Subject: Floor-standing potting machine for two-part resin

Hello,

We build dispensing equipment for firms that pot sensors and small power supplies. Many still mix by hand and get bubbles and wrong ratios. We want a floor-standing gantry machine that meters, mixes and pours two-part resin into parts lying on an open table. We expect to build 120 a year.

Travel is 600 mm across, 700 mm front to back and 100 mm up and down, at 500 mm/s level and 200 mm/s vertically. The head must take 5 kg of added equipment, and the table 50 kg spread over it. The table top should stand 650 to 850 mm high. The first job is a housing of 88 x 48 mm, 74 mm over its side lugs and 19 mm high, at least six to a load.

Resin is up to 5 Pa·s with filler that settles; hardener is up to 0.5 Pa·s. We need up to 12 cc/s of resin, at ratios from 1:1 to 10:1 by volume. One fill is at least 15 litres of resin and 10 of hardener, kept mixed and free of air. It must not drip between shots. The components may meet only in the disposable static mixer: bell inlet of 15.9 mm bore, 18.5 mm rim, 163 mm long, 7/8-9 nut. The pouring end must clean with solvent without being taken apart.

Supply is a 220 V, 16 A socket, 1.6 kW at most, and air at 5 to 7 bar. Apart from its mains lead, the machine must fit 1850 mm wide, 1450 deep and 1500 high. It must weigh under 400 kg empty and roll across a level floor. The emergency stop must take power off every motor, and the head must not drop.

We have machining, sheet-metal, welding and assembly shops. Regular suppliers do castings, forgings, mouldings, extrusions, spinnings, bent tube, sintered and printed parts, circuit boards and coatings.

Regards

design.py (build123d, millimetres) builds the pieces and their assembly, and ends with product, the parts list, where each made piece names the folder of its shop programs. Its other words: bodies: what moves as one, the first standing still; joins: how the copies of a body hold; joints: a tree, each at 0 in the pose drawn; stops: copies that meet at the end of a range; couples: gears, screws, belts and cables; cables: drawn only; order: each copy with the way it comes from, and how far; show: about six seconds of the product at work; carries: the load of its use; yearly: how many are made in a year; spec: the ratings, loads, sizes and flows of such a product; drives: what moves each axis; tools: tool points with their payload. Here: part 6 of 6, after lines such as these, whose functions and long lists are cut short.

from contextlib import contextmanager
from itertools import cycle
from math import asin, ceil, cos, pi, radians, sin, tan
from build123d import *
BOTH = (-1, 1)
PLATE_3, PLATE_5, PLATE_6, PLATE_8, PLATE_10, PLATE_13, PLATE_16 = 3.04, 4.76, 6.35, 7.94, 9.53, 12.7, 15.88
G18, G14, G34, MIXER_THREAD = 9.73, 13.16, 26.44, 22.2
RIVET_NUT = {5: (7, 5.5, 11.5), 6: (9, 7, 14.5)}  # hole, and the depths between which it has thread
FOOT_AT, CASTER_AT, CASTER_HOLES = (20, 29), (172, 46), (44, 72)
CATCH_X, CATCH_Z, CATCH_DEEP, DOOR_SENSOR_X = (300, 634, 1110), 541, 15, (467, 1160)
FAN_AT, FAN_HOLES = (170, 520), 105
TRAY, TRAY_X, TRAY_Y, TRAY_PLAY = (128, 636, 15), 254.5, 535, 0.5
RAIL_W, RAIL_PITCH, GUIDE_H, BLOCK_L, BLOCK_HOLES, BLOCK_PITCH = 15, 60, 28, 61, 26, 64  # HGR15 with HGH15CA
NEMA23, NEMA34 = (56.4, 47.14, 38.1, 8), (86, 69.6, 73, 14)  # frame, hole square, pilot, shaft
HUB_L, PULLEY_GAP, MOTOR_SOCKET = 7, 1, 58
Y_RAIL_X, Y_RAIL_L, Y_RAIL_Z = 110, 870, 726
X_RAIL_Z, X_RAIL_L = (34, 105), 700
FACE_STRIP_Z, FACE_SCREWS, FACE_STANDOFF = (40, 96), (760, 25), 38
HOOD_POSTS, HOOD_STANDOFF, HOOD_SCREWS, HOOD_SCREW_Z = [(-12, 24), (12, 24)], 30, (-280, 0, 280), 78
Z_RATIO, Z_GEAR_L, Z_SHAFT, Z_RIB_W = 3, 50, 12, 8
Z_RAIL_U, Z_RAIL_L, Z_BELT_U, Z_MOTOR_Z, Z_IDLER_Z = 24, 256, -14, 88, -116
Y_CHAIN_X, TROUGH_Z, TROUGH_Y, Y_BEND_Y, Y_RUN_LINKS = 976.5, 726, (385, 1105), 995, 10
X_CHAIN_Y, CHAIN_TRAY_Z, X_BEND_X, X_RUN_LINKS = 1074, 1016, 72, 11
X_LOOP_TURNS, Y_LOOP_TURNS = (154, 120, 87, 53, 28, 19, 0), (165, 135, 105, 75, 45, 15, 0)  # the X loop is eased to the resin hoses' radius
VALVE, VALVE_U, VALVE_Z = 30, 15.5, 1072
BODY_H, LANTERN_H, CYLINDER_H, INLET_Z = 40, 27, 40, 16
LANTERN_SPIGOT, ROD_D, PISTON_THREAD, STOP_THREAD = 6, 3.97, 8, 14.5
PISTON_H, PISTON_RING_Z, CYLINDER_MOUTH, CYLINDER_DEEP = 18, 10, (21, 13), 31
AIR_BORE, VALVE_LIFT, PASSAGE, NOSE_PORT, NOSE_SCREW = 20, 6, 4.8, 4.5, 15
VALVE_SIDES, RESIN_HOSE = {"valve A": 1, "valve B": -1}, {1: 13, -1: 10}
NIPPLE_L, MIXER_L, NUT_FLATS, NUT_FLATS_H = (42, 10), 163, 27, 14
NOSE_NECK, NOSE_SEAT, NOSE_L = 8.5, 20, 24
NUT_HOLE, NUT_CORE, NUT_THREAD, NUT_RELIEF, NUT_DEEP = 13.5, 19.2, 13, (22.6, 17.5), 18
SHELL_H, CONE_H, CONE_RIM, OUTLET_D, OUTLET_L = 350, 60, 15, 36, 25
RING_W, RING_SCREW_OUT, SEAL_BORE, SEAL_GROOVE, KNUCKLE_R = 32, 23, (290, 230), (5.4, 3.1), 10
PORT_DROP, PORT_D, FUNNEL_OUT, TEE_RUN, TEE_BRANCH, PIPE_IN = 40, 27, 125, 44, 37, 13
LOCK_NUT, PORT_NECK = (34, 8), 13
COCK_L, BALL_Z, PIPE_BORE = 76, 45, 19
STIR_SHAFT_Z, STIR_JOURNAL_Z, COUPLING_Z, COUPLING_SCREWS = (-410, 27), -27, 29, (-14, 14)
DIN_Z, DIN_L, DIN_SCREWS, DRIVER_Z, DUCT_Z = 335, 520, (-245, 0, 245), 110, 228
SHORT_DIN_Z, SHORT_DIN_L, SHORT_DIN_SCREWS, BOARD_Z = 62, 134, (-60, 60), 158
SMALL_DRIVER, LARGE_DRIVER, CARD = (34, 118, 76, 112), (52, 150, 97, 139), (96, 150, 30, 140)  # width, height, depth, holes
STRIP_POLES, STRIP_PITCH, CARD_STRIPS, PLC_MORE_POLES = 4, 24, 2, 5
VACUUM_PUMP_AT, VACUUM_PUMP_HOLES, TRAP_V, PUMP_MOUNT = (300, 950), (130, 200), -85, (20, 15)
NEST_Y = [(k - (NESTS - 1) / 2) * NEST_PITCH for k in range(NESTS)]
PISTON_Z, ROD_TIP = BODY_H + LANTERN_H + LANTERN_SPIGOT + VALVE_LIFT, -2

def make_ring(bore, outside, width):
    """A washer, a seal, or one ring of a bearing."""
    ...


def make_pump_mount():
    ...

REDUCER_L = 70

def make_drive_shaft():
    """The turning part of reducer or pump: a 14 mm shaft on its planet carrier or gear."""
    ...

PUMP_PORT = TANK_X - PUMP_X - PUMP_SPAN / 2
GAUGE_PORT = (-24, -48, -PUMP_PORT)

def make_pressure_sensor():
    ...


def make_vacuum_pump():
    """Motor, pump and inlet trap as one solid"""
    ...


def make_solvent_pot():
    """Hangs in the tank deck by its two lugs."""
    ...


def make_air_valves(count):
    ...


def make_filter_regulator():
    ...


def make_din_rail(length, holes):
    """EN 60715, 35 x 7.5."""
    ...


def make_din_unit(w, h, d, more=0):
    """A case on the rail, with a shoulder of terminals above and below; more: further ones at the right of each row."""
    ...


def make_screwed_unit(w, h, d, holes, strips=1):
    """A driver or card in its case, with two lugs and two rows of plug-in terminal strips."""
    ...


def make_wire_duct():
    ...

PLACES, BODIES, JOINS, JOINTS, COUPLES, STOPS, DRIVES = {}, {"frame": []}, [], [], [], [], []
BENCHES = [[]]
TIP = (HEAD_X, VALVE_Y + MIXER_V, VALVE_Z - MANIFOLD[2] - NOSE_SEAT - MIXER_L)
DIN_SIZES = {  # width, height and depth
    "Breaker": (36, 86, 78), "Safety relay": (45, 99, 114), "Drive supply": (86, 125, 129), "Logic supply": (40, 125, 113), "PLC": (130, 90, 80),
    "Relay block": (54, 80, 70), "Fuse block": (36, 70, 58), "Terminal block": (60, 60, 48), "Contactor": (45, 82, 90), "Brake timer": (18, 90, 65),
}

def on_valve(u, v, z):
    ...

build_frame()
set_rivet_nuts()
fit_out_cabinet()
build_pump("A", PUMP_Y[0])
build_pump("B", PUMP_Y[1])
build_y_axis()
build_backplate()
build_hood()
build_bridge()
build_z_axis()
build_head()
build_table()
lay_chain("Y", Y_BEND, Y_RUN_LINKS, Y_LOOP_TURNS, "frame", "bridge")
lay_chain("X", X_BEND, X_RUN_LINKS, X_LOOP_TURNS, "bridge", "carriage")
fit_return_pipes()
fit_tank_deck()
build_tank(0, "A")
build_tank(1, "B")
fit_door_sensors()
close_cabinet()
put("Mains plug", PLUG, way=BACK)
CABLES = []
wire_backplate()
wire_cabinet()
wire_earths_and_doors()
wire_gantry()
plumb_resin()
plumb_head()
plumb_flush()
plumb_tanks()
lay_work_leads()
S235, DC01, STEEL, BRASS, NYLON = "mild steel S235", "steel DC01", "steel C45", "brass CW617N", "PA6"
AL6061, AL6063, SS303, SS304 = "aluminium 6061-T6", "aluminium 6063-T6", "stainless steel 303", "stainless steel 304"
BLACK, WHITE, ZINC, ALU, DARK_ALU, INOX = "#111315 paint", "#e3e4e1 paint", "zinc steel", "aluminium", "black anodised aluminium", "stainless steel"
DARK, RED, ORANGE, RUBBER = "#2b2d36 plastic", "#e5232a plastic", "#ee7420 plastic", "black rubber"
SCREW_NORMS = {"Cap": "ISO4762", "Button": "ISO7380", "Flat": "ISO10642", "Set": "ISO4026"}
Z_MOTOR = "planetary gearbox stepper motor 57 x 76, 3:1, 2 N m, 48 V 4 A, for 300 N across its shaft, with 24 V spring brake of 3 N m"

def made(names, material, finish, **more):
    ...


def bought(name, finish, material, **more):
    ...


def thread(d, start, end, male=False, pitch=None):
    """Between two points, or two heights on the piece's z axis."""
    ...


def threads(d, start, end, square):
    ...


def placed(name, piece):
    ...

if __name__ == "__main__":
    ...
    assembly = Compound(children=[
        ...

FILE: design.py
        *placed("Gear pump shaft", make_drive_shaft()),  # Gear pump shaft
        *placed("Pressure sensor", make_pressure_sensor()),  # Pressure sensor
        *placed("Vacuum pump", make_vacuum_pump()),  # Vacuum pump
        *placed("Pump mount", make_pump_mount()),  # Pump mount
        *placed("Solvent pot", make_solvent_pot()),  # Solvent pot
        *placed("Air valves", make_air_valves(2)),  # Air valves
        *placed("Flush valves", make_air_valves(3)),  # Flush valves
        *placed("Filter regulator", make_filter_regulator()),  # Filter regulator
        *placed("DIN rail", make_din_rail(DIN_L, DIN_SCREWS)),  # DIN rail
        *placed("Short DIN rail", make_din_rail(SHORT_DIN_L, SHORT_DIN_SCREWS)),  # Short DIN rail
        *placed("Wire duct", make_wire_duct()),  # Wire duct
        *placed("Earth lug", make_ring(4.3, 10, 1)),  # Earth lug
        *placed("Breaker", make_din_unit(*DIN_SIZES["Breaker"])),  # Breaker
        *placed("Contactor", make_din_unit(*DIN_SIZES["Contactor"])),  # Contactor
        *placed("Safety relay", make_din_unit(*DIN_SIZES["Safety relay"])),  # Safety relay
        *placed("Brake timer", make_din_unit(*DIN_SIZES["Brake timer"])),  # Brake timer
        *placed("Drive supply", make_din_unit(*DIN_SIZES["Drive supply"])),  # Drive supply
        *placed("Logic supply", make_din_unit(*DIN_SIZES["Logic supply"])),  # Logic supply
        *placed("PLC", make_din_unit(*DIN_SIZES["PLC"], PLC_MORE_POLES)),  # PLC
        *placed("Relay block", make_din_unit(*DIN_SIZES["Relay block"])),  # Relay block
        *placed("Fuse block", make_din_unit(*DIN_SIZES["Fuse block"])),  # Fuse block
        *placed("Terminal block", make_din_unit(*DIN_SIZES["Terminal block"])),  # Terminal block
        *placed("Axis driver", make_screwed_unit(*SMALL_DRIVER)),  # Axis driver
        *placed("Pump driver", make_screwed_unit(*LARGE_DRIVER)),  # Pump driver
        *placed("Motion card", make_screwed_unit(*CARD, CARD_STRIPS)),  # Motion card
    ])

product = {
    "name": "Gantry potting machine for two-part resin",
    "yearly": 120,
    "pieces": {
        **made(["Table post", "Bay post", "Table sill", "Front sill", "Bay sill", "Door sill", "Runner", "Top runner",
                "Motor bearer", "Deck bearer", "Deck packer", "Header", "Bed bearer", "Panel hanger", "Buffer lug", "Tension lug",
                "Pivot lug"], S235, BLACK),
        **made(["Catch bracket", "Sensor bracket", "Floor", "Front skin", "Rear skin", "Left skin", "Right skin",
                "Service cover", "Wide door", "Narrow door", "Bulkhead", "Slot strip", "Z cover"], DC01, BLACK),
        **made(["Fascia", "Console cheek", "Right skirt", "Rear skirt", "Left ledge", "Right ledge", "Chain trough",
                "Pendant cradle", "Left upright cover", "Right upright cover", "Beam face strip", "Beam hood", "Chain tray", "Z hood"], DC01, WHITE),
        **made(["Deck", "Tank deck", "Chain shelf", "Chain bracket"], S235, WHITE),
        **made(["T nut", "Y motor plate", "Tension plate", "X motor plate", "Pump bracket"], S235, ZINC),
        **made(["Short flag", "Long flag", "Drip tray"], DC01, ZINC),
        **made(["Rail bed", "Foot plate", "Belt post", "Wide belt clamp", "Pillow block", "Upright", "X saddle",
                "Belt arm", "Narrow belt clamp", "Slide plate", "Manifold", "Valve lantern", "Valve spacer", "Gearhead plate",
                "Pump base"], AL6061, ALU),
        **made(["Z base", "Z saddle"], AL6061, DARK_ALU),
        **made(["Beam", "Left work rail", "Right work rail"], AL6063, ALU),
        **made(["Cross shaft"], "steel C45", "blackened steel"),
        **made(["Y idler sleeve", "X idler sleeve", "Z idler sleeve"], "alloy steel 42CrMo4", "blackened steel"),
        **made(["Valve body"], SS303, INOX),
        **made(["Valve seat"], "PTFE", "white plastic"),
        **made(["Large tank shell", "Small tank shell", "Large tank bottom", "Small tank bottom", "Large tank flange", "Small tank flange", "Large tank ring",
                "Small tank ring", "Large tank lid", "Small tank lid", "Pedestal", "Stirrer shaft", "Paddle", "Large anchor", "Small anchor",
                "Large port stay", "Small port stay", "Large funnel", "Small funnel"], SS304, INOX),
        **made(["Tank port"], SS304, INOX, threads=[thread(G34, PORT_NECK - 3, -PIPE_IN, male=True)]),
        **made(["Funnel spigot"], SS304, INOX, threads=[thread(G34, -3, -PIPE_IN, male=True)]),
        **made(["Tank outlet"], SS304, INOX, threads=[thread(G34, -OUTLET_L, 16 - OUTLET_L)]),
        **made(["Corner pad"], S235, BLACK, threads=[thread(16, (*FOOT_AT, -PLATE_8 / 2), (*FOOT_AT, PLATE_8 / 2))]),
        **made(["Desk overlay", "Belt guard"], "acrylic", "#0c0c0e plastic"),
        **made(["Work tray"], "phenolic laminate", ORANGE),
        **made(["Backplate"], "galvanised steel DX51D", ZINC),
        **made(["Interface board"], "FR4", "green plastic"),
        **made(["Valve cylinder"], AL6061, ALU, threads=[thread(6, CYLINDER_H - 0.8, CYLINDER_DEEP)]),
        **made(["Stop screw"], SS303, INOX, threads=[thread(6, STOP_THREAD, 0, male=True)]),
        **made(["Valve rod"], SS303, INOX, threads=[thread(3, PISTON_Z + 1.1, PISTON_Z + 7, male=True)]),
        **made(["Piston"], "brass C360", "brass", threads=[thread(3, 0, PISTON_THREAD)]),
        **made(["Nose"], SS303, INOX, threads=[thread(MIXER_THREAD, -NOSE_NECK, -NOSE_SEAT, male=True)]),
        **made(["Mixer nut"], "acetal (POM)", "white plastic", threads=[thread(MIXER_THREAD, 0, -NUT_THREAD)]),
        **made(["Pipe stay", "Large return pipe", "Small return pipe"], SS304, INOX),
        **{name: {"bought": f"{SCREW_NORMS[name.split()[0]]} {name.split()[2]}"} for name in PLACES if " screw M" in name},
        "Cap screw M10x25": bought("ISO4762 M10x25", INOX, SS304),
        "Nut M4": {"bought": "ISO4032 M4"},
        "Nut M16": {"bought": "ISO4032 M16"},
        "Thin nut M6": {"bought": "ISO4035 M6"},
        "Gland nut": {"bought": "ISO4035 M16x1.5"},
        "Gland": {"bought": "GLAND M16"},
        "Rivet nut M5": bought("blind rivet nut M5, knurled, thin head", ZINC, STEEL, threads=[thread(5, -RIVET_NUT[5][1], -RIVET_NUT[5][2])]),
        "Rivet nut M6": bought("blind rivet nut M6, knurled, thin head", ZINC, STEEL, threads=[thread(6, -RIVET_NUT[6][1], -RIVET_NUT[6][2])]),
        "Door stud": bought("STUD M4x10", BLACK, STEEL),
        "Earth stud": {"bought": "STUD M4x10"},
        "Board standoff": {"bought": "STANDOFF M3x12"},
        "Sensor nut": {"bought": "ISO4035 M12x1"},
        "Clinch nut M6": {"bought": "CLINCH M6"},
        "Clinch nut M4": {"bought": "CLINCH M4"},
        "Clinch nut M5": {"bought": "CLINCH M5"},
        "Nylon washer": {"bought": "NYLON M5"},
        "Wide washer": bought("heavy washer 5.3 x 15 x 2", ZINC, STEEL),
        "Hood shim": bought("spacer washer 5.3 x 20, from a set of 1 to 5 thick", ZINC, STEEL),
        "Idler spacer": bought("bearing spacer 8 x 10 x 8, faces ground", "steel", STEEL),
        "Dowel 4x24": {"bought": "ISO2338 4x24"},
        "Dowel 5x16": {"bought": "ISO2338 5x16"},
        "Dowel 5x50": {"bought": "ISO2338 5x50"},
        "Bearing 688 inner ring": {"bought": "BEARING 688"},
        "Bearing 688 outer ring": {"bought": "BEARING 688"},
        "Bearing 6002 inner ring": {"bought": "BEARING 6002"},
        "Bearing 6002 outer ring": {"bought": "BEARING 6002"},
        "Cylinder O-ring": {"bought": "ORING 21x1.5"},
        "Piston O-ring": {"bought": "ORING 16.5x2"},
        "Body O-ring": {"bought": "ORING 12x1.5"},
        "Nose O-ring": {"bought": "ORING 5x1"},
        "Stop O-ring": {"bought": "ORING 6x1"},
        "Pedestal O-ring": {"bought": "ORING 66x2"},
        "Large lid O-ring": {"bought": f"ORING {SEAL_BORE[0]}x4"},
        "Small lid O-ring": {"bought": f"ORING {SEAL_BORE[1]}x4"},
        "Key": bought("parallel key DIN 6885 A 5 x 5 x 16", "steel", STEEL),
        "Shim ring": bought("shim ring 15 x 20 x 1", "steel", STEEL),
        "Rod seal": bought("PTFE lip seal 4 x 9 x 4", "white plastic", "PTFE"),
        "Lip seal": bought("rotary shaft seal 15 x 26 x 7 FKM", RUBBER, "rubber FKM"),
        "Beam grommet": bought("rubber grommet 7 x 11", RUBBER, "rubber"),
        "Plug grommet": bought("rubber grommet 21 x 26 for a 4 mm wall", RUBBER, "rubber"),
        "Column grommet": bought("rubber grommet 54 x 60", RUBBER, "rubber"),
        "Grommet": bought("rubber grommet 31 x 36", RUBBER, "rubber"),
        "Hose grommet": bought("rubber grommet 21 x 26", RUBBER, "rubber"),
        "Entry plate": bought("cable entry plate with 30 membrane grommets, IP65", "grey plastic", "PA6 V0"),
        "Ledge seal": bought("self-adhesive EPDM foam strip 10 x 5", RUBBER, "foam"),
        "Strip standoff": bought(f"hexagon spacer M3 x {FACE_STANDOFF}, male and female", ZINC, STEEL,
            threads=[thread(3, 0, -6, male=True), thread(3, FACE_STANDOFF, FACE_STANDOFF - 8)]),
        "Hood standoff": bought(f"hexagon spacer M4 x {HOOD_STANDOFF}, male and female", ZINC, STEEL,
            threads=[thread(4, 0, -4, male=True), thread(4, HOOD_STANDOFF, HOOD_STANDOFF - 8)]),
        "Foot pad": bought("levelling foot 72, M16", "#34363e plastic", NYLON),
        "Foot stem": bought("levelling foot 72, M16", ZINC, STEEL, threads=[thread(16, 40, 110, male=True)]),
        "Caster plate": bought("swivel castor 60 with brake, nylon wheel, 200 kg", ZINC, STEEL),
        "Caster fork": bought("swivel castor 60 with brake, nylon wheel, 200 kg", ZINC, STEEL),
        "Caster hub": bought("swivel castor 60 with brake, nylon wheel, 200 kg", "light grey plastic", NYLON),
        "Caster tyre": bought("swivel castor 60 with brake, nylon wheel, 200 kg", RED, NYLON),
        "Door pull": bought("snap-in recessed pull 110 x 42", "#d5d8d6 plastic", "ABS"),
        "Door magnet": bought("pot magnet 16 x 15, M4, 20 N", ZINC, STEEL, threads=[thread(4, CATCH_DEEP, CATCH_DEEP - 8)]),
        "Door sensor": bought("inductive safety sensor M12, 4 mm, 24 V 0.2 A", "chrome", BRASS, grams=30,
            threads=[thread(12, 0, 42, male=True, pitch=1)]),
        "Mains plug": bought("mains plug with earth, 250 V 16 A", DARK, "PVC"),
        "Notice plate": bought("self-adhesive sign A5", "#d9dde2 plastic", "PVC"),
        "Fan": bought("fan 120 x 25, 24 V 3 W", DARK, "PBT-GF30", grams=160, threads=threads(4, 0, 25, FAN_HOLES)),
        "Touch panel": bought("touch panel 7 inch, 24 V 8 W", "#767c86 plastic", "ABS", grams=550),
        "Panel glass": bought("touch panel 7 inch, 24 V 8 W", "#a3b4cf plastic", "glass"),
        "Panel clip": bought("screw clip of a touch panel", ZINC, STEEL),
        "Green button": bought("push button 22 mm green, 24 V", "chrome", "zinc", grams=45, threads=[thread(22, 0, -22, male=True)]),
        "Green cap": bought("push button 22 mm green, 24 V", "#19b55a plastic", "PC"),
        "Red button": bought("push button 22 mm red, 24 V", "chrome", "zinc", grams=45, threads=[thread(22, 0, -22, male=True)]),
        "Red cap": bought("push button 22 mm red, 24 V", RED, "PC"),
        "Yellow button": bought("push button 22 mm yellow, 24 V", "chrome", "zinc", grams=45, threads=[thread(22, 0, -22, male=True)]),
        "Yellow cap": bought("push button 22 mm yellow, 24 V", "#ff9d12 plastic", "PC"),
        "Stop button": bought("emergency stop button 22 mm, 2 NC, 250 V 5 A", "chrome", "zinc", grams=45, threads=[thread(22, 0, -22, male=True)]),
        "Stop cap": bought("emergency stop button 22 mm, 2 NC, 250 V 5 A", RED, "PC"),
        "Button nut": bought("ring nut M22 x 1", ZINC, STEEL, threads=[thread(22, 0, 5)]),
        "Legend plate": bought("legend holder 22 mm", "#0c0c0e plastic", "ABS"),
        "Legend tag": bought("legend holder 22 mm", "#cfd0d8 plastic", "ABS"),
        "Lamp stand": bought("LED signal lamp 50 mm on a folding foot, 24 V 2 W", "#c4c5c4 plastic", "ABS", grams=150),
        "Lamp lens": bought("LED signal lamp 50 mm on a folding foot, 24 V 2 W", "#fff3dc plastic", "PC"),
        "Pendant case": bought("teach pendant, 5 V", "#363c4c plastic", "ABS", grams=380),
        "Pendant display": bought("teach pendant, 5 V", "#5b9bd0 plastic", "PC"),
        "Pendant handle": bought("teach pendant, 5 V", ORANGE, "ABS"),
        "Pendant plug": bought("teach pendant, 5 V", ORANGE, "PVC"),
        "Pendant white keys": bought("teach pendant, 5 V", "#c3d0d6 plastic", "PC"),

        "Pendant blue keys": bought("teach pendant, 5 V", "#45a5e6 plastic", "PC"),
        "Pendant dark keys": bought("teach pendant, 5 V", "#54484c plastic", "PC"),
        "Pendant red keys": bought("teach pendant, 5 V", "#d9573f plastic", "PC"),
        "Workpiece": bought("housing to be potted", DARK, NYLON, prop=True),
        "Y rail": bought(f"linear guide rail HGR15 x {Y_RAIL_L}", "blackened steel", "bearing steel 100Cr6"),
        "X rail": bought(f"linear guide rail HGR15 x {X_RAIL_L}", "blackened steel", "bearing steel 100Cr6"),
        "Z rail": bought(f"linear guide rail HGR15 x {Z_RAIL_L}", "blackened steel", "bearing steel 100Cr6"),
        "Guide block": bought("linear ball guide block HGH15CA", "steel", "bearing steel 100Cr6", grams=180,
            threads=threads(4, GUIDE_H, GUIDE_H - 5, BLOCK_HOLES)),
        "Saddle stop": bought("polyurethane buffer 15 x 34 on an M4 stud", RUBBER, "TPU", threads=[thread(4, 0, -8, male=True)]),
        "Bridge buffer": bought("polyurethane buffer 20 x 25 on an M6 stud", RUBBER, "TPU", threads=[thread(6, 0, -8, male=True)]),
        "Rail stop": bought("polyurethane buffer 15 x 8 on a steel sleeve, bore 4.5", RUBBER, "TPU"),
        "Stepper": bought("stepper motor 57 x 76, flange tapped M4, 2 N m, 48 V 4 A", BLACK, STEEL, grams=800, threads=threads(4, 0, -10, NEMA23[1])),
        "Stepper rotor": bought("stepper motor 57 x 76, flange tapped M4, 2 N m, 48 V 4 A", "steel", STEEL, grams=300),
        "Brake stepper": bought(Z_MOTOR, BLACK, STEEL, grams=1650, threads=threads(4, Z_GEAR_L, Z_GEAR_L - 10, NEMA23[1])),
        "Brake stepper rotor": bought(Z_MOTOR, "steel", STEEL, grams=300),
        "Brake stepper carrier": bought(Z_MOTOR, "steel", STEEL),
        "Motor pulley": bought("timing pulley HTD 3M, 24 teeth, bore 8", DARK_ALU, AL6061, threads=[thread(4, (9, 0, HUB_L / 2), (4, 0, HUB_L / 2))]),
        "Stage pulley": bought("timing pulley HTD 3M, 48 teeth, bore 18", DARK_ALU, AL6061, threads=[thread(4, (14, 0, HUB_L / 2), (9, 0, HUB_L / 2))]),
        "Y pulley": bought("timing pulley HTD 5M, 20 teeth, bore 15", DARK_ALU, AL6061, threads=[thread(4, (12.5, 0, HUB_L / 2), (7.5, 0, HUB_L / 2))]),
        "Z pulley": bought("timing pulley HTD 3M, 24 teeth, bore 12 with keyway", DARK_ALU, AL6061, threads=[thread(4, (11, 0, HUB_L / 2), (6, 0, HUB_L / 2))]),
        "Idler 3M": bought("idler pulley HTD 3M, 24 teeth", DARK_ALU, AL6061),
        "Idler 5M": bought("idler pulley HTD 5M, 20 teeth", DARK_ALU, AL6061),
        "Stage belt": bought("timing belt HTD 339-3M-15", RUBBER, "rubber CR"),
        "Y belt": bought("timing belt HTD 2140-5M-15", RUBBER, "rubber CR"),
        "X belt": bought("timing belt HTD 1476-3M-15", RUBBER, "rubber CR"),
        "Z belt": bought("timing belt HTD 480-3M-15", RUBBER, "rubber CR"),
        "Home sensor": bought("slotted optical sensor EE-SX674, 24 V", DARK, "PBT-GF30"),
        "Y chain run": bought(f"energy chain 40 x 60, R100, pitch 60, {Y_RUN_LINKS + len(Y_LOOP_TURNS)} links", DARK, "PA6-GF30"),
        "Y chain loop": bought(f"energy chain 40 x 60, R100, pitch 60, {Y_RUN_LINKS + len(Y_LOOP_TURNS)} links", DARK, "PA6-GF30"),
        "Y chain caps": bought(f"energy chain 40 x 60, R100, pitch 60, {Y_RUN_LINKS + len(Y_LOOP_TURNS)} links", "#e0cb12 plastic", NYLON),
        "X chain run": bought(f"energy chain 40 x 60, R100, pitch 60, {X_RUN_LINKS + len(X_LOOP_TURNS)} links", DARK, "PA6-GF30"),
        "X chain loop": bought(f"energy chain 40 x 60, R100, pitch 60, {X_RUN_LINKS + len(X_LOOP_TURNS)} links", DARK, "PA6-GF30"),
        "X chain caps": bought(f"energy chain 40 x 60, R100, pitch 60, {X_RUN_LINKS + len(X_LOOP_TURNS)} links", "#e0cb12 plastic", NYLON),
        "Mixer": bought("static mixer 10 mm, 24 elements, bell inlet", "#2b3044 plastic", "PP"),
        "Long nipple": bought("hexagon nipple G1/8, long", INOX, SS304,
            threads=[thread(G18, 0, -5, male=True), thread(G18, NIPPLE_L[0], NIPPLE_L[0] + 5, male=True)]),
        "Short nipple": bought("hexagon nipple G1/8, short", INOX, SS304,
            threads=[thread(G18, 0, -5, male=True), thread(G18, NIPPLE_L[1], NIPPLE_L[1] + 5, male=True)]),
        "Check elbow": bought("elbow check valve G1/8 with hose ferrule", "brass", BRASS, threads=[thread(G18, (-8, 0, 0), (-1.5, 0, 0))]),
        "Large check elbow": bought("elbow check valve G1/8 with ferrule for a hose of bore 10", "brass", BRASS, threads=[thread(G18, (-9.5, 0, 0), (-3, 0, 0))]),
        "Large hose end": bought("hose fitting CEL 12L, complete, crimped on braided PTFE hose 10 x 13, 100 bar, least bend radius 100", INOX, SS304),
        "Small hose end": bought("hose fitting CEL 10L, complete, crimped on braided PTFE hose 7 x 10, 100 bar, least bend radius 75", INOX, SS304),
        "Air elbow": bought("push-in elbow M5, 4 mm", DARK, "PBT-GF30", threads=[thread(5, 0, -4, male=True)]),
        "Elbow collar": bought("push-in elbow M5, 4 mm", "#7d9bea plastic", "acetal (POM)"),
        "Flush elbow": bought("push-in check elbow M6, 4 mm", INOX, SS304, threads=[thread(6, 0, -4, male=True)]),
        "Ball valve": bought("ball valve G3/4, stainless", INOX, SS304, grams=280,
            threads=[thread(G34, 0, -PIPE_IN, male=True), thread(G34, COCK_L, COCK_L - 16)]),
        "Valve ball": bought("ball valve G3/4, stainless", INOX, SS304),
        "Red lever": bought("ball valve G3/4, stainless", "#ee3d1c plastic", "PVC"),
        "Blue lever": bought("ball valve G3/4, stainless", "#2a3aa6 plastic", "PVC"),
        "Tee": bought("pipe tee G3/4, stainless", INOX, SS304, grams=250,
            threads=[thread(G34, TEE_BRANCH, TEE_BRANCH - 16), *[thread(G34, (s * TEE_RUN, 0, 0), (s * (TEE_RUN - 16), 0, 0)) for s in BOTH]]),
        "Hose tail": bought("hose tail G3/4 with hose clamp", INOX, SS304, grams=100, threads=[thread(G34, 0, -PIPE_IN, male=True)]),
        "Port lock nut": bought("sealing lock nut G3/4 with PTFE ring, stainless", INOX, SS304, threads=[thread(G34, 0, LOCK_NUT[1])]),
        "Strainer": bought("Y strainer G3/4, stainless", INOX, SS304, grams=300, threads=[thread(G34, 0, -PIPE_IN, male=True), thread(G34, 60, 44)]),
        "Air cock": bought("mini cock G1/4", "brass", BRASS, threads=[thread(G14, 0, -9, male=True), thread(G14, 30, 20)]),
        "Cock handle": bought("mini cock G1/4", RED, NYLON),
        "Vacuum gauge": bought("vacuum gauge 55 mm, G1/4", DARK, "ABS", grams=100, threads=[thread(G14, 0, -8, male=True)]),
        "Vent fitting": bought("push-in fitting G1/4, 8 mm", "chrome", BRASS, threads=[thread(G14, 0, -8, male=True)]),
        "Sight glass": bought("sight glass G3/4", INOX, SS304, grams=150, threads=[thread(G34, 0, -9, male=True)]),
        "Float switch": bought("float level sensor, two points, G1/4, 24 V", INOX, SS304, grams=130, threads=[thread(G14, 0, 14, male=True)]),
        "Nut M10": bought("ISO4032 M10", INOX, SS304),
        "Gearmotor": bought("geared induction motor 220 V 90 W, 30:1, with run capacitor and thermal cut-out", "#9a9590 paint", "aluminium A380", grams=4200),
        "Gearmotor shaft": bought("geared induction motor 220 V 90 W, 30:1, with run capacitor and thermal cut-out", "steel", STEEL, grams=300),
        "Pump stepper": bought("stepper motor 86 x 114, 8 N m, 48 V 6 A", BLACK, STEEL, grams=2400),
        "Pump stepper rotor": bought("stepper motor 86 x 114, 8 N m, 48 V 6 A", "steel", STEEL, grams=1200),
        "Reducer": bought("planetary reducer 86, 5:1", ALU, STEEL, grams=1500,
            threads=threads(5, 0, -14, NEMA34[1]) + threads(5, -REDUCER_L, 14 - REDUCER_L, NEMA34[1])),
        "Reducer carrier": bought("planetary reducer 86, 5:1", "steel", STEEL),
        "Reducer sun": bought("planetary reducer 86, 5:1", "steel", STEEL),
        "Jaw coupling": bought("jaw coupling 40 x 50, clamp hubs, bores 14", ALU, AL6061),
        "Stirrer coupling": bought("jaw coupling 40 x 50, keyed hubs, bores 15", ALU, AL6061, threads=[thread(5, (20, 0, z), (10, 0, z)) for z in COUPLING_SCREWS]),
        "Gear pump": bought("gear metering pump 6 cc with relief valve, 35 bar", INOX, SS304, grams=2600,
            threads=[*threads(5, 0, -12, NEMA34[1]), thread(G34, (56, 0, -PUMP_PORT), (40, 0, -PUMP_PORT)), thread(G14, GAUGE_PORT, (-12, *GAUGE_PORT[1:]))]),
        "Gear pump shaft": bought("gear metering pump 6 cc with relief valve, 35 bar", INOX, SS304),
        "Pressure sensor": bought("pressure transmitter G1/4, 60 bar, 24 V", INOX, SS304, grams=80, threads=[thread(G14, 0, -10, male=True)]),
        "Vacuum pump": bought("rotary vane vacuum pump with trap, 220 V 370 W", "#3b5f94 paint", "aluminium A380", grams=8500),
        "Pump mount": bought("rubber mount 20 x 15 with M5 stud and socket", RUBBER, "rubber NR",
            threads=[thread(5, 0, -8, male=True), thread(5, PUMP_MOUNT[1], PUMP_MOUNT[1] - 7)]),
        "Solvent pot": bought("pressure pot 2 litres, 7 bar, with relief valve", INOX, SS304, grams=2000),
        "Air valves": bought("manifold of two 5/2 solenoid valves with spring return, 24 V 3 W", ALU, AL6061, grams=480),
        "Flush valves": bought("manifold of solenoid valves, shut without current, 24 V 3 W: 2/2 solvent, 2/2 purge air, 3/2 pot air", ALU, AL6061, grams=650),
        "Filter regulator": bought("air filter regulator G1/4 with lockable shut-off", "grey plastic", "aluminium A380", grams=300),
        "DIN rail": bought(f"DIN rail 35 x 7.5, {DIN_L} long", ZINC, STEEL),
        "Short DIN rail": bought(f"DIN rail 35 x 7.5, {SHORT_DIN_L} long", ZINC, STEEL),
        "Wire duct": bought("slotted wire duct 50 x 40", "grey plastic", "PVC"),
        "Earth lug": bought("earth ring terminal M4", "brass", BRASS),
        "Breaker": bought("earth-leakage circuit breaker 230 V 16 A 30 mA", "white plastic", "PA6 V0", grams=220),
        "Safety relay": bought("safety relay, three inputs of two channels, monitored reset, 24 V, 3 NO of 6 A and 2 signal outputs", "#e0cb12 plastic", "PA6 V0", grams=300),
        "Contactor": bought("contactor 230 V 12 A with mirror contact, coil 24 V", "grey plastic", "PA6 V0", grams=330),
        "Brake timer": bought("on-delay timer relay 24 V, set to 2 s", "light grey plastic", "PA6 V0", grams=70),
        "Drive supply": bought("power supply 230 V to 48 V, 480 W, with DC-OK contact", ALU, "PA6 V0", grams=1500),
        "Logic supply": bought("power supply 230 V to 24 V, 120 W", ALU, "PA6 V0", grams=600),
        "PLC": bought("PLC with 2 pulse outputs and 2 analogue inputs, 24 V 6 W", "light grey plastic", "PA6 V0", grams=500),
        "Relay block": bought("three solid-state relays 230 V 5 A", "#3b5f94 plastic", "PA6 V0", grams=250),
        "Fuse block": bought("four fuse terminals 5 x 20, 250 V: T2 A, T1.6 A, T1.6 A, T5 A", "dark grey plastic", "PA6 V0", grams=80),
        "Terminal block": bought("terminal blocks 4 mm2, 230 V", "grey plastic", "PA6 V0", grams=130),
        "Axis driver": bought("stepper driver DM556, 50 V 5.6 A", DARK, "ABS V0", grams=300),
        "Pump driver": bought("stepper driver DM860, 80 V 7.2 A", DARK, "ABS V0", grams=570),
        "Motion card": bought("three-axis dispensing motion controller, 24 V 5 W", "grey plastic", "ABS V0", grams=350),
    },
    "bodies": BODIES,
    "joins": JOINS,
    "joints": JOINTS,
    "stops": STOPS,
    "couples": COUPLES,
    "drives": DRIVES,
    "tools": [{"on": "Mixer-1", "at": TIP, "payload_kg": 5}],
    # Supply rails
    #   220 V AC, 8 A: plug, 3 x 2.5 mm2 cord, rear gland, earth-leakage breaker of 16 A, terminal block
    #   Earth, 2.5 mm2: from the terminal block to a stud each on backplate, floor, hood, tank deck and both doors, and in each mains lead
    #   220 V AC, switched: two contactors (12 A) in series feed the 48 V supply and the relays
    #   48 V DC, 10 A: drive supply, to five stepper drivers, 2 x 1.5 mm2 each
    #   24 V DC, 5 A: logic supply behind a T2 A fuse, to safety relay, PLC, motion card and touch panel (2 x 0.5 mm2)
    #   24 V DC, switched by the safety relay, 1.1 A: interface board J1, on from its J18 to the fan (2 x 0.5 mm2), and the solvent pot's air valve
    # Stop circuit
    #   The stop button and each door sensor have their own two-channel input, and any one trips the safety relay; its three contacts feed the two contactors' coils and the switched 24 V
    #   A stop takes the power off every motor, sets the Z brake, shuts valves A and B, solvent and purge air, and vents the pot
    #   The relay stays off until the yellow button is pressed and let go, and only if both contactors' mirror contacts have closed
    #   Its signal outputs end the programs of PLC and motion card and clear their outputs; after a reset nothing moves until the green button starts a homing run
    # Loads and sensors
    #   Y, X and Z steppers, 4 A: axis drivers 1 to 3 (5.6 A), stepped by the motion card; 4 x 0.75 mm2, X through one chain, Z through both
    #   Z brake, 0.2 A: interface board J5, 2 x 0.25 mm2 through both chains. The motion card lifts it by way of the brake timer, which closes
    #     2 s after the drive supply's DC-OK contact, when the motor holds, and opens with it
    #   Y, X and Z home sensors: interface board J2 to J4, 3 x 0.14 mm2, and on from J10 to J12 to one input of the motion card each; the steppers have no encoders
    #   Pump steppers, 6 A: pump drivers 1 and 2 (7.2 A), stepped by the PLC while the motion card calls for resin; 4 x 1 mm2
    #   Stirrers, 0.8 A each (T1.6 A), and vacuum pump, 3.2 A (T5 A): from the second contactor through one fuse and one 5 A relay each, switched by one PLC output each; 3 x 0.75 mm2
    #   Solenoids of valve A, valve B, solvent and purge air, 0.13 A each: interface board J6 to J9, 2 x 0.25 mm2, switched by one PLC output each at J14 to J17; without current they shut
    #   Green and red buttons, float switches, both pressure sensors (one analogue input each), lamp and touch panel: PLC; pendant: motion card, by its orange cord
    "cables": CABLES,
    "order": BENCHES[0],
    "show": [
        {"move": {"Z": 50, "stirrer A": 90, "stirrer B": 90}, "seconds": 0.4},
        {"move": {"X": TRAY_X - TIP[0], "Y": TRAY_Y + NEST_Y[0] - TIP[1], "stirrer A": 400, "stirrer B": 400}, "seconds": 1.3},
        {"move": {"Z": -36, "valve A": -VALVE_LIFT, "valve B": -VALVE_LIFT}, "seconds": 0.6},
        {"move": {"Y": TRAY_Y + NEST_Y[5] - TIP[1], "pump A": 900, "pump B": 180, "stirrer A": 760, "stirrer B": 760}, "seconds": 1.6, "steady": True},
        {"move": {"Z": 50, "valve A": 0, "valve B": 0}, "seconds": 0.6},
        {"move": {"X": 560, "Y": -480, "stirrer A": 1080, "stirrer B": 1080}, "seconds": 1.2},
        {"move": {"X": 0, "Y": 0, "Z": 0}, "seconds": 1.3},
    ],
    "carries": [{"on": ["Deck-1"], "newtons": 500}],
    "spec": {
        "grams": 280000,
        "volts": 220,
        "watts": 1600,
        # 12 cc/s of a 5 Pa s resin take 28 bar at pump A; the PLC stops both pumps at 30 bar, before a relief valve opens at 35
        "flows": [{"of": "resin", "bar": 30, "in": on_valve(s * (VALVE_U + 6), 0, INLET_Z), "out": on_valve(s * VALVE_U, 0, -12),
                   "open": {name: -VALVE_LIFT}, "shut": {name: 0}, "bore": 2.5} for name, s in VALVE_SIDES.items()],
    },
}
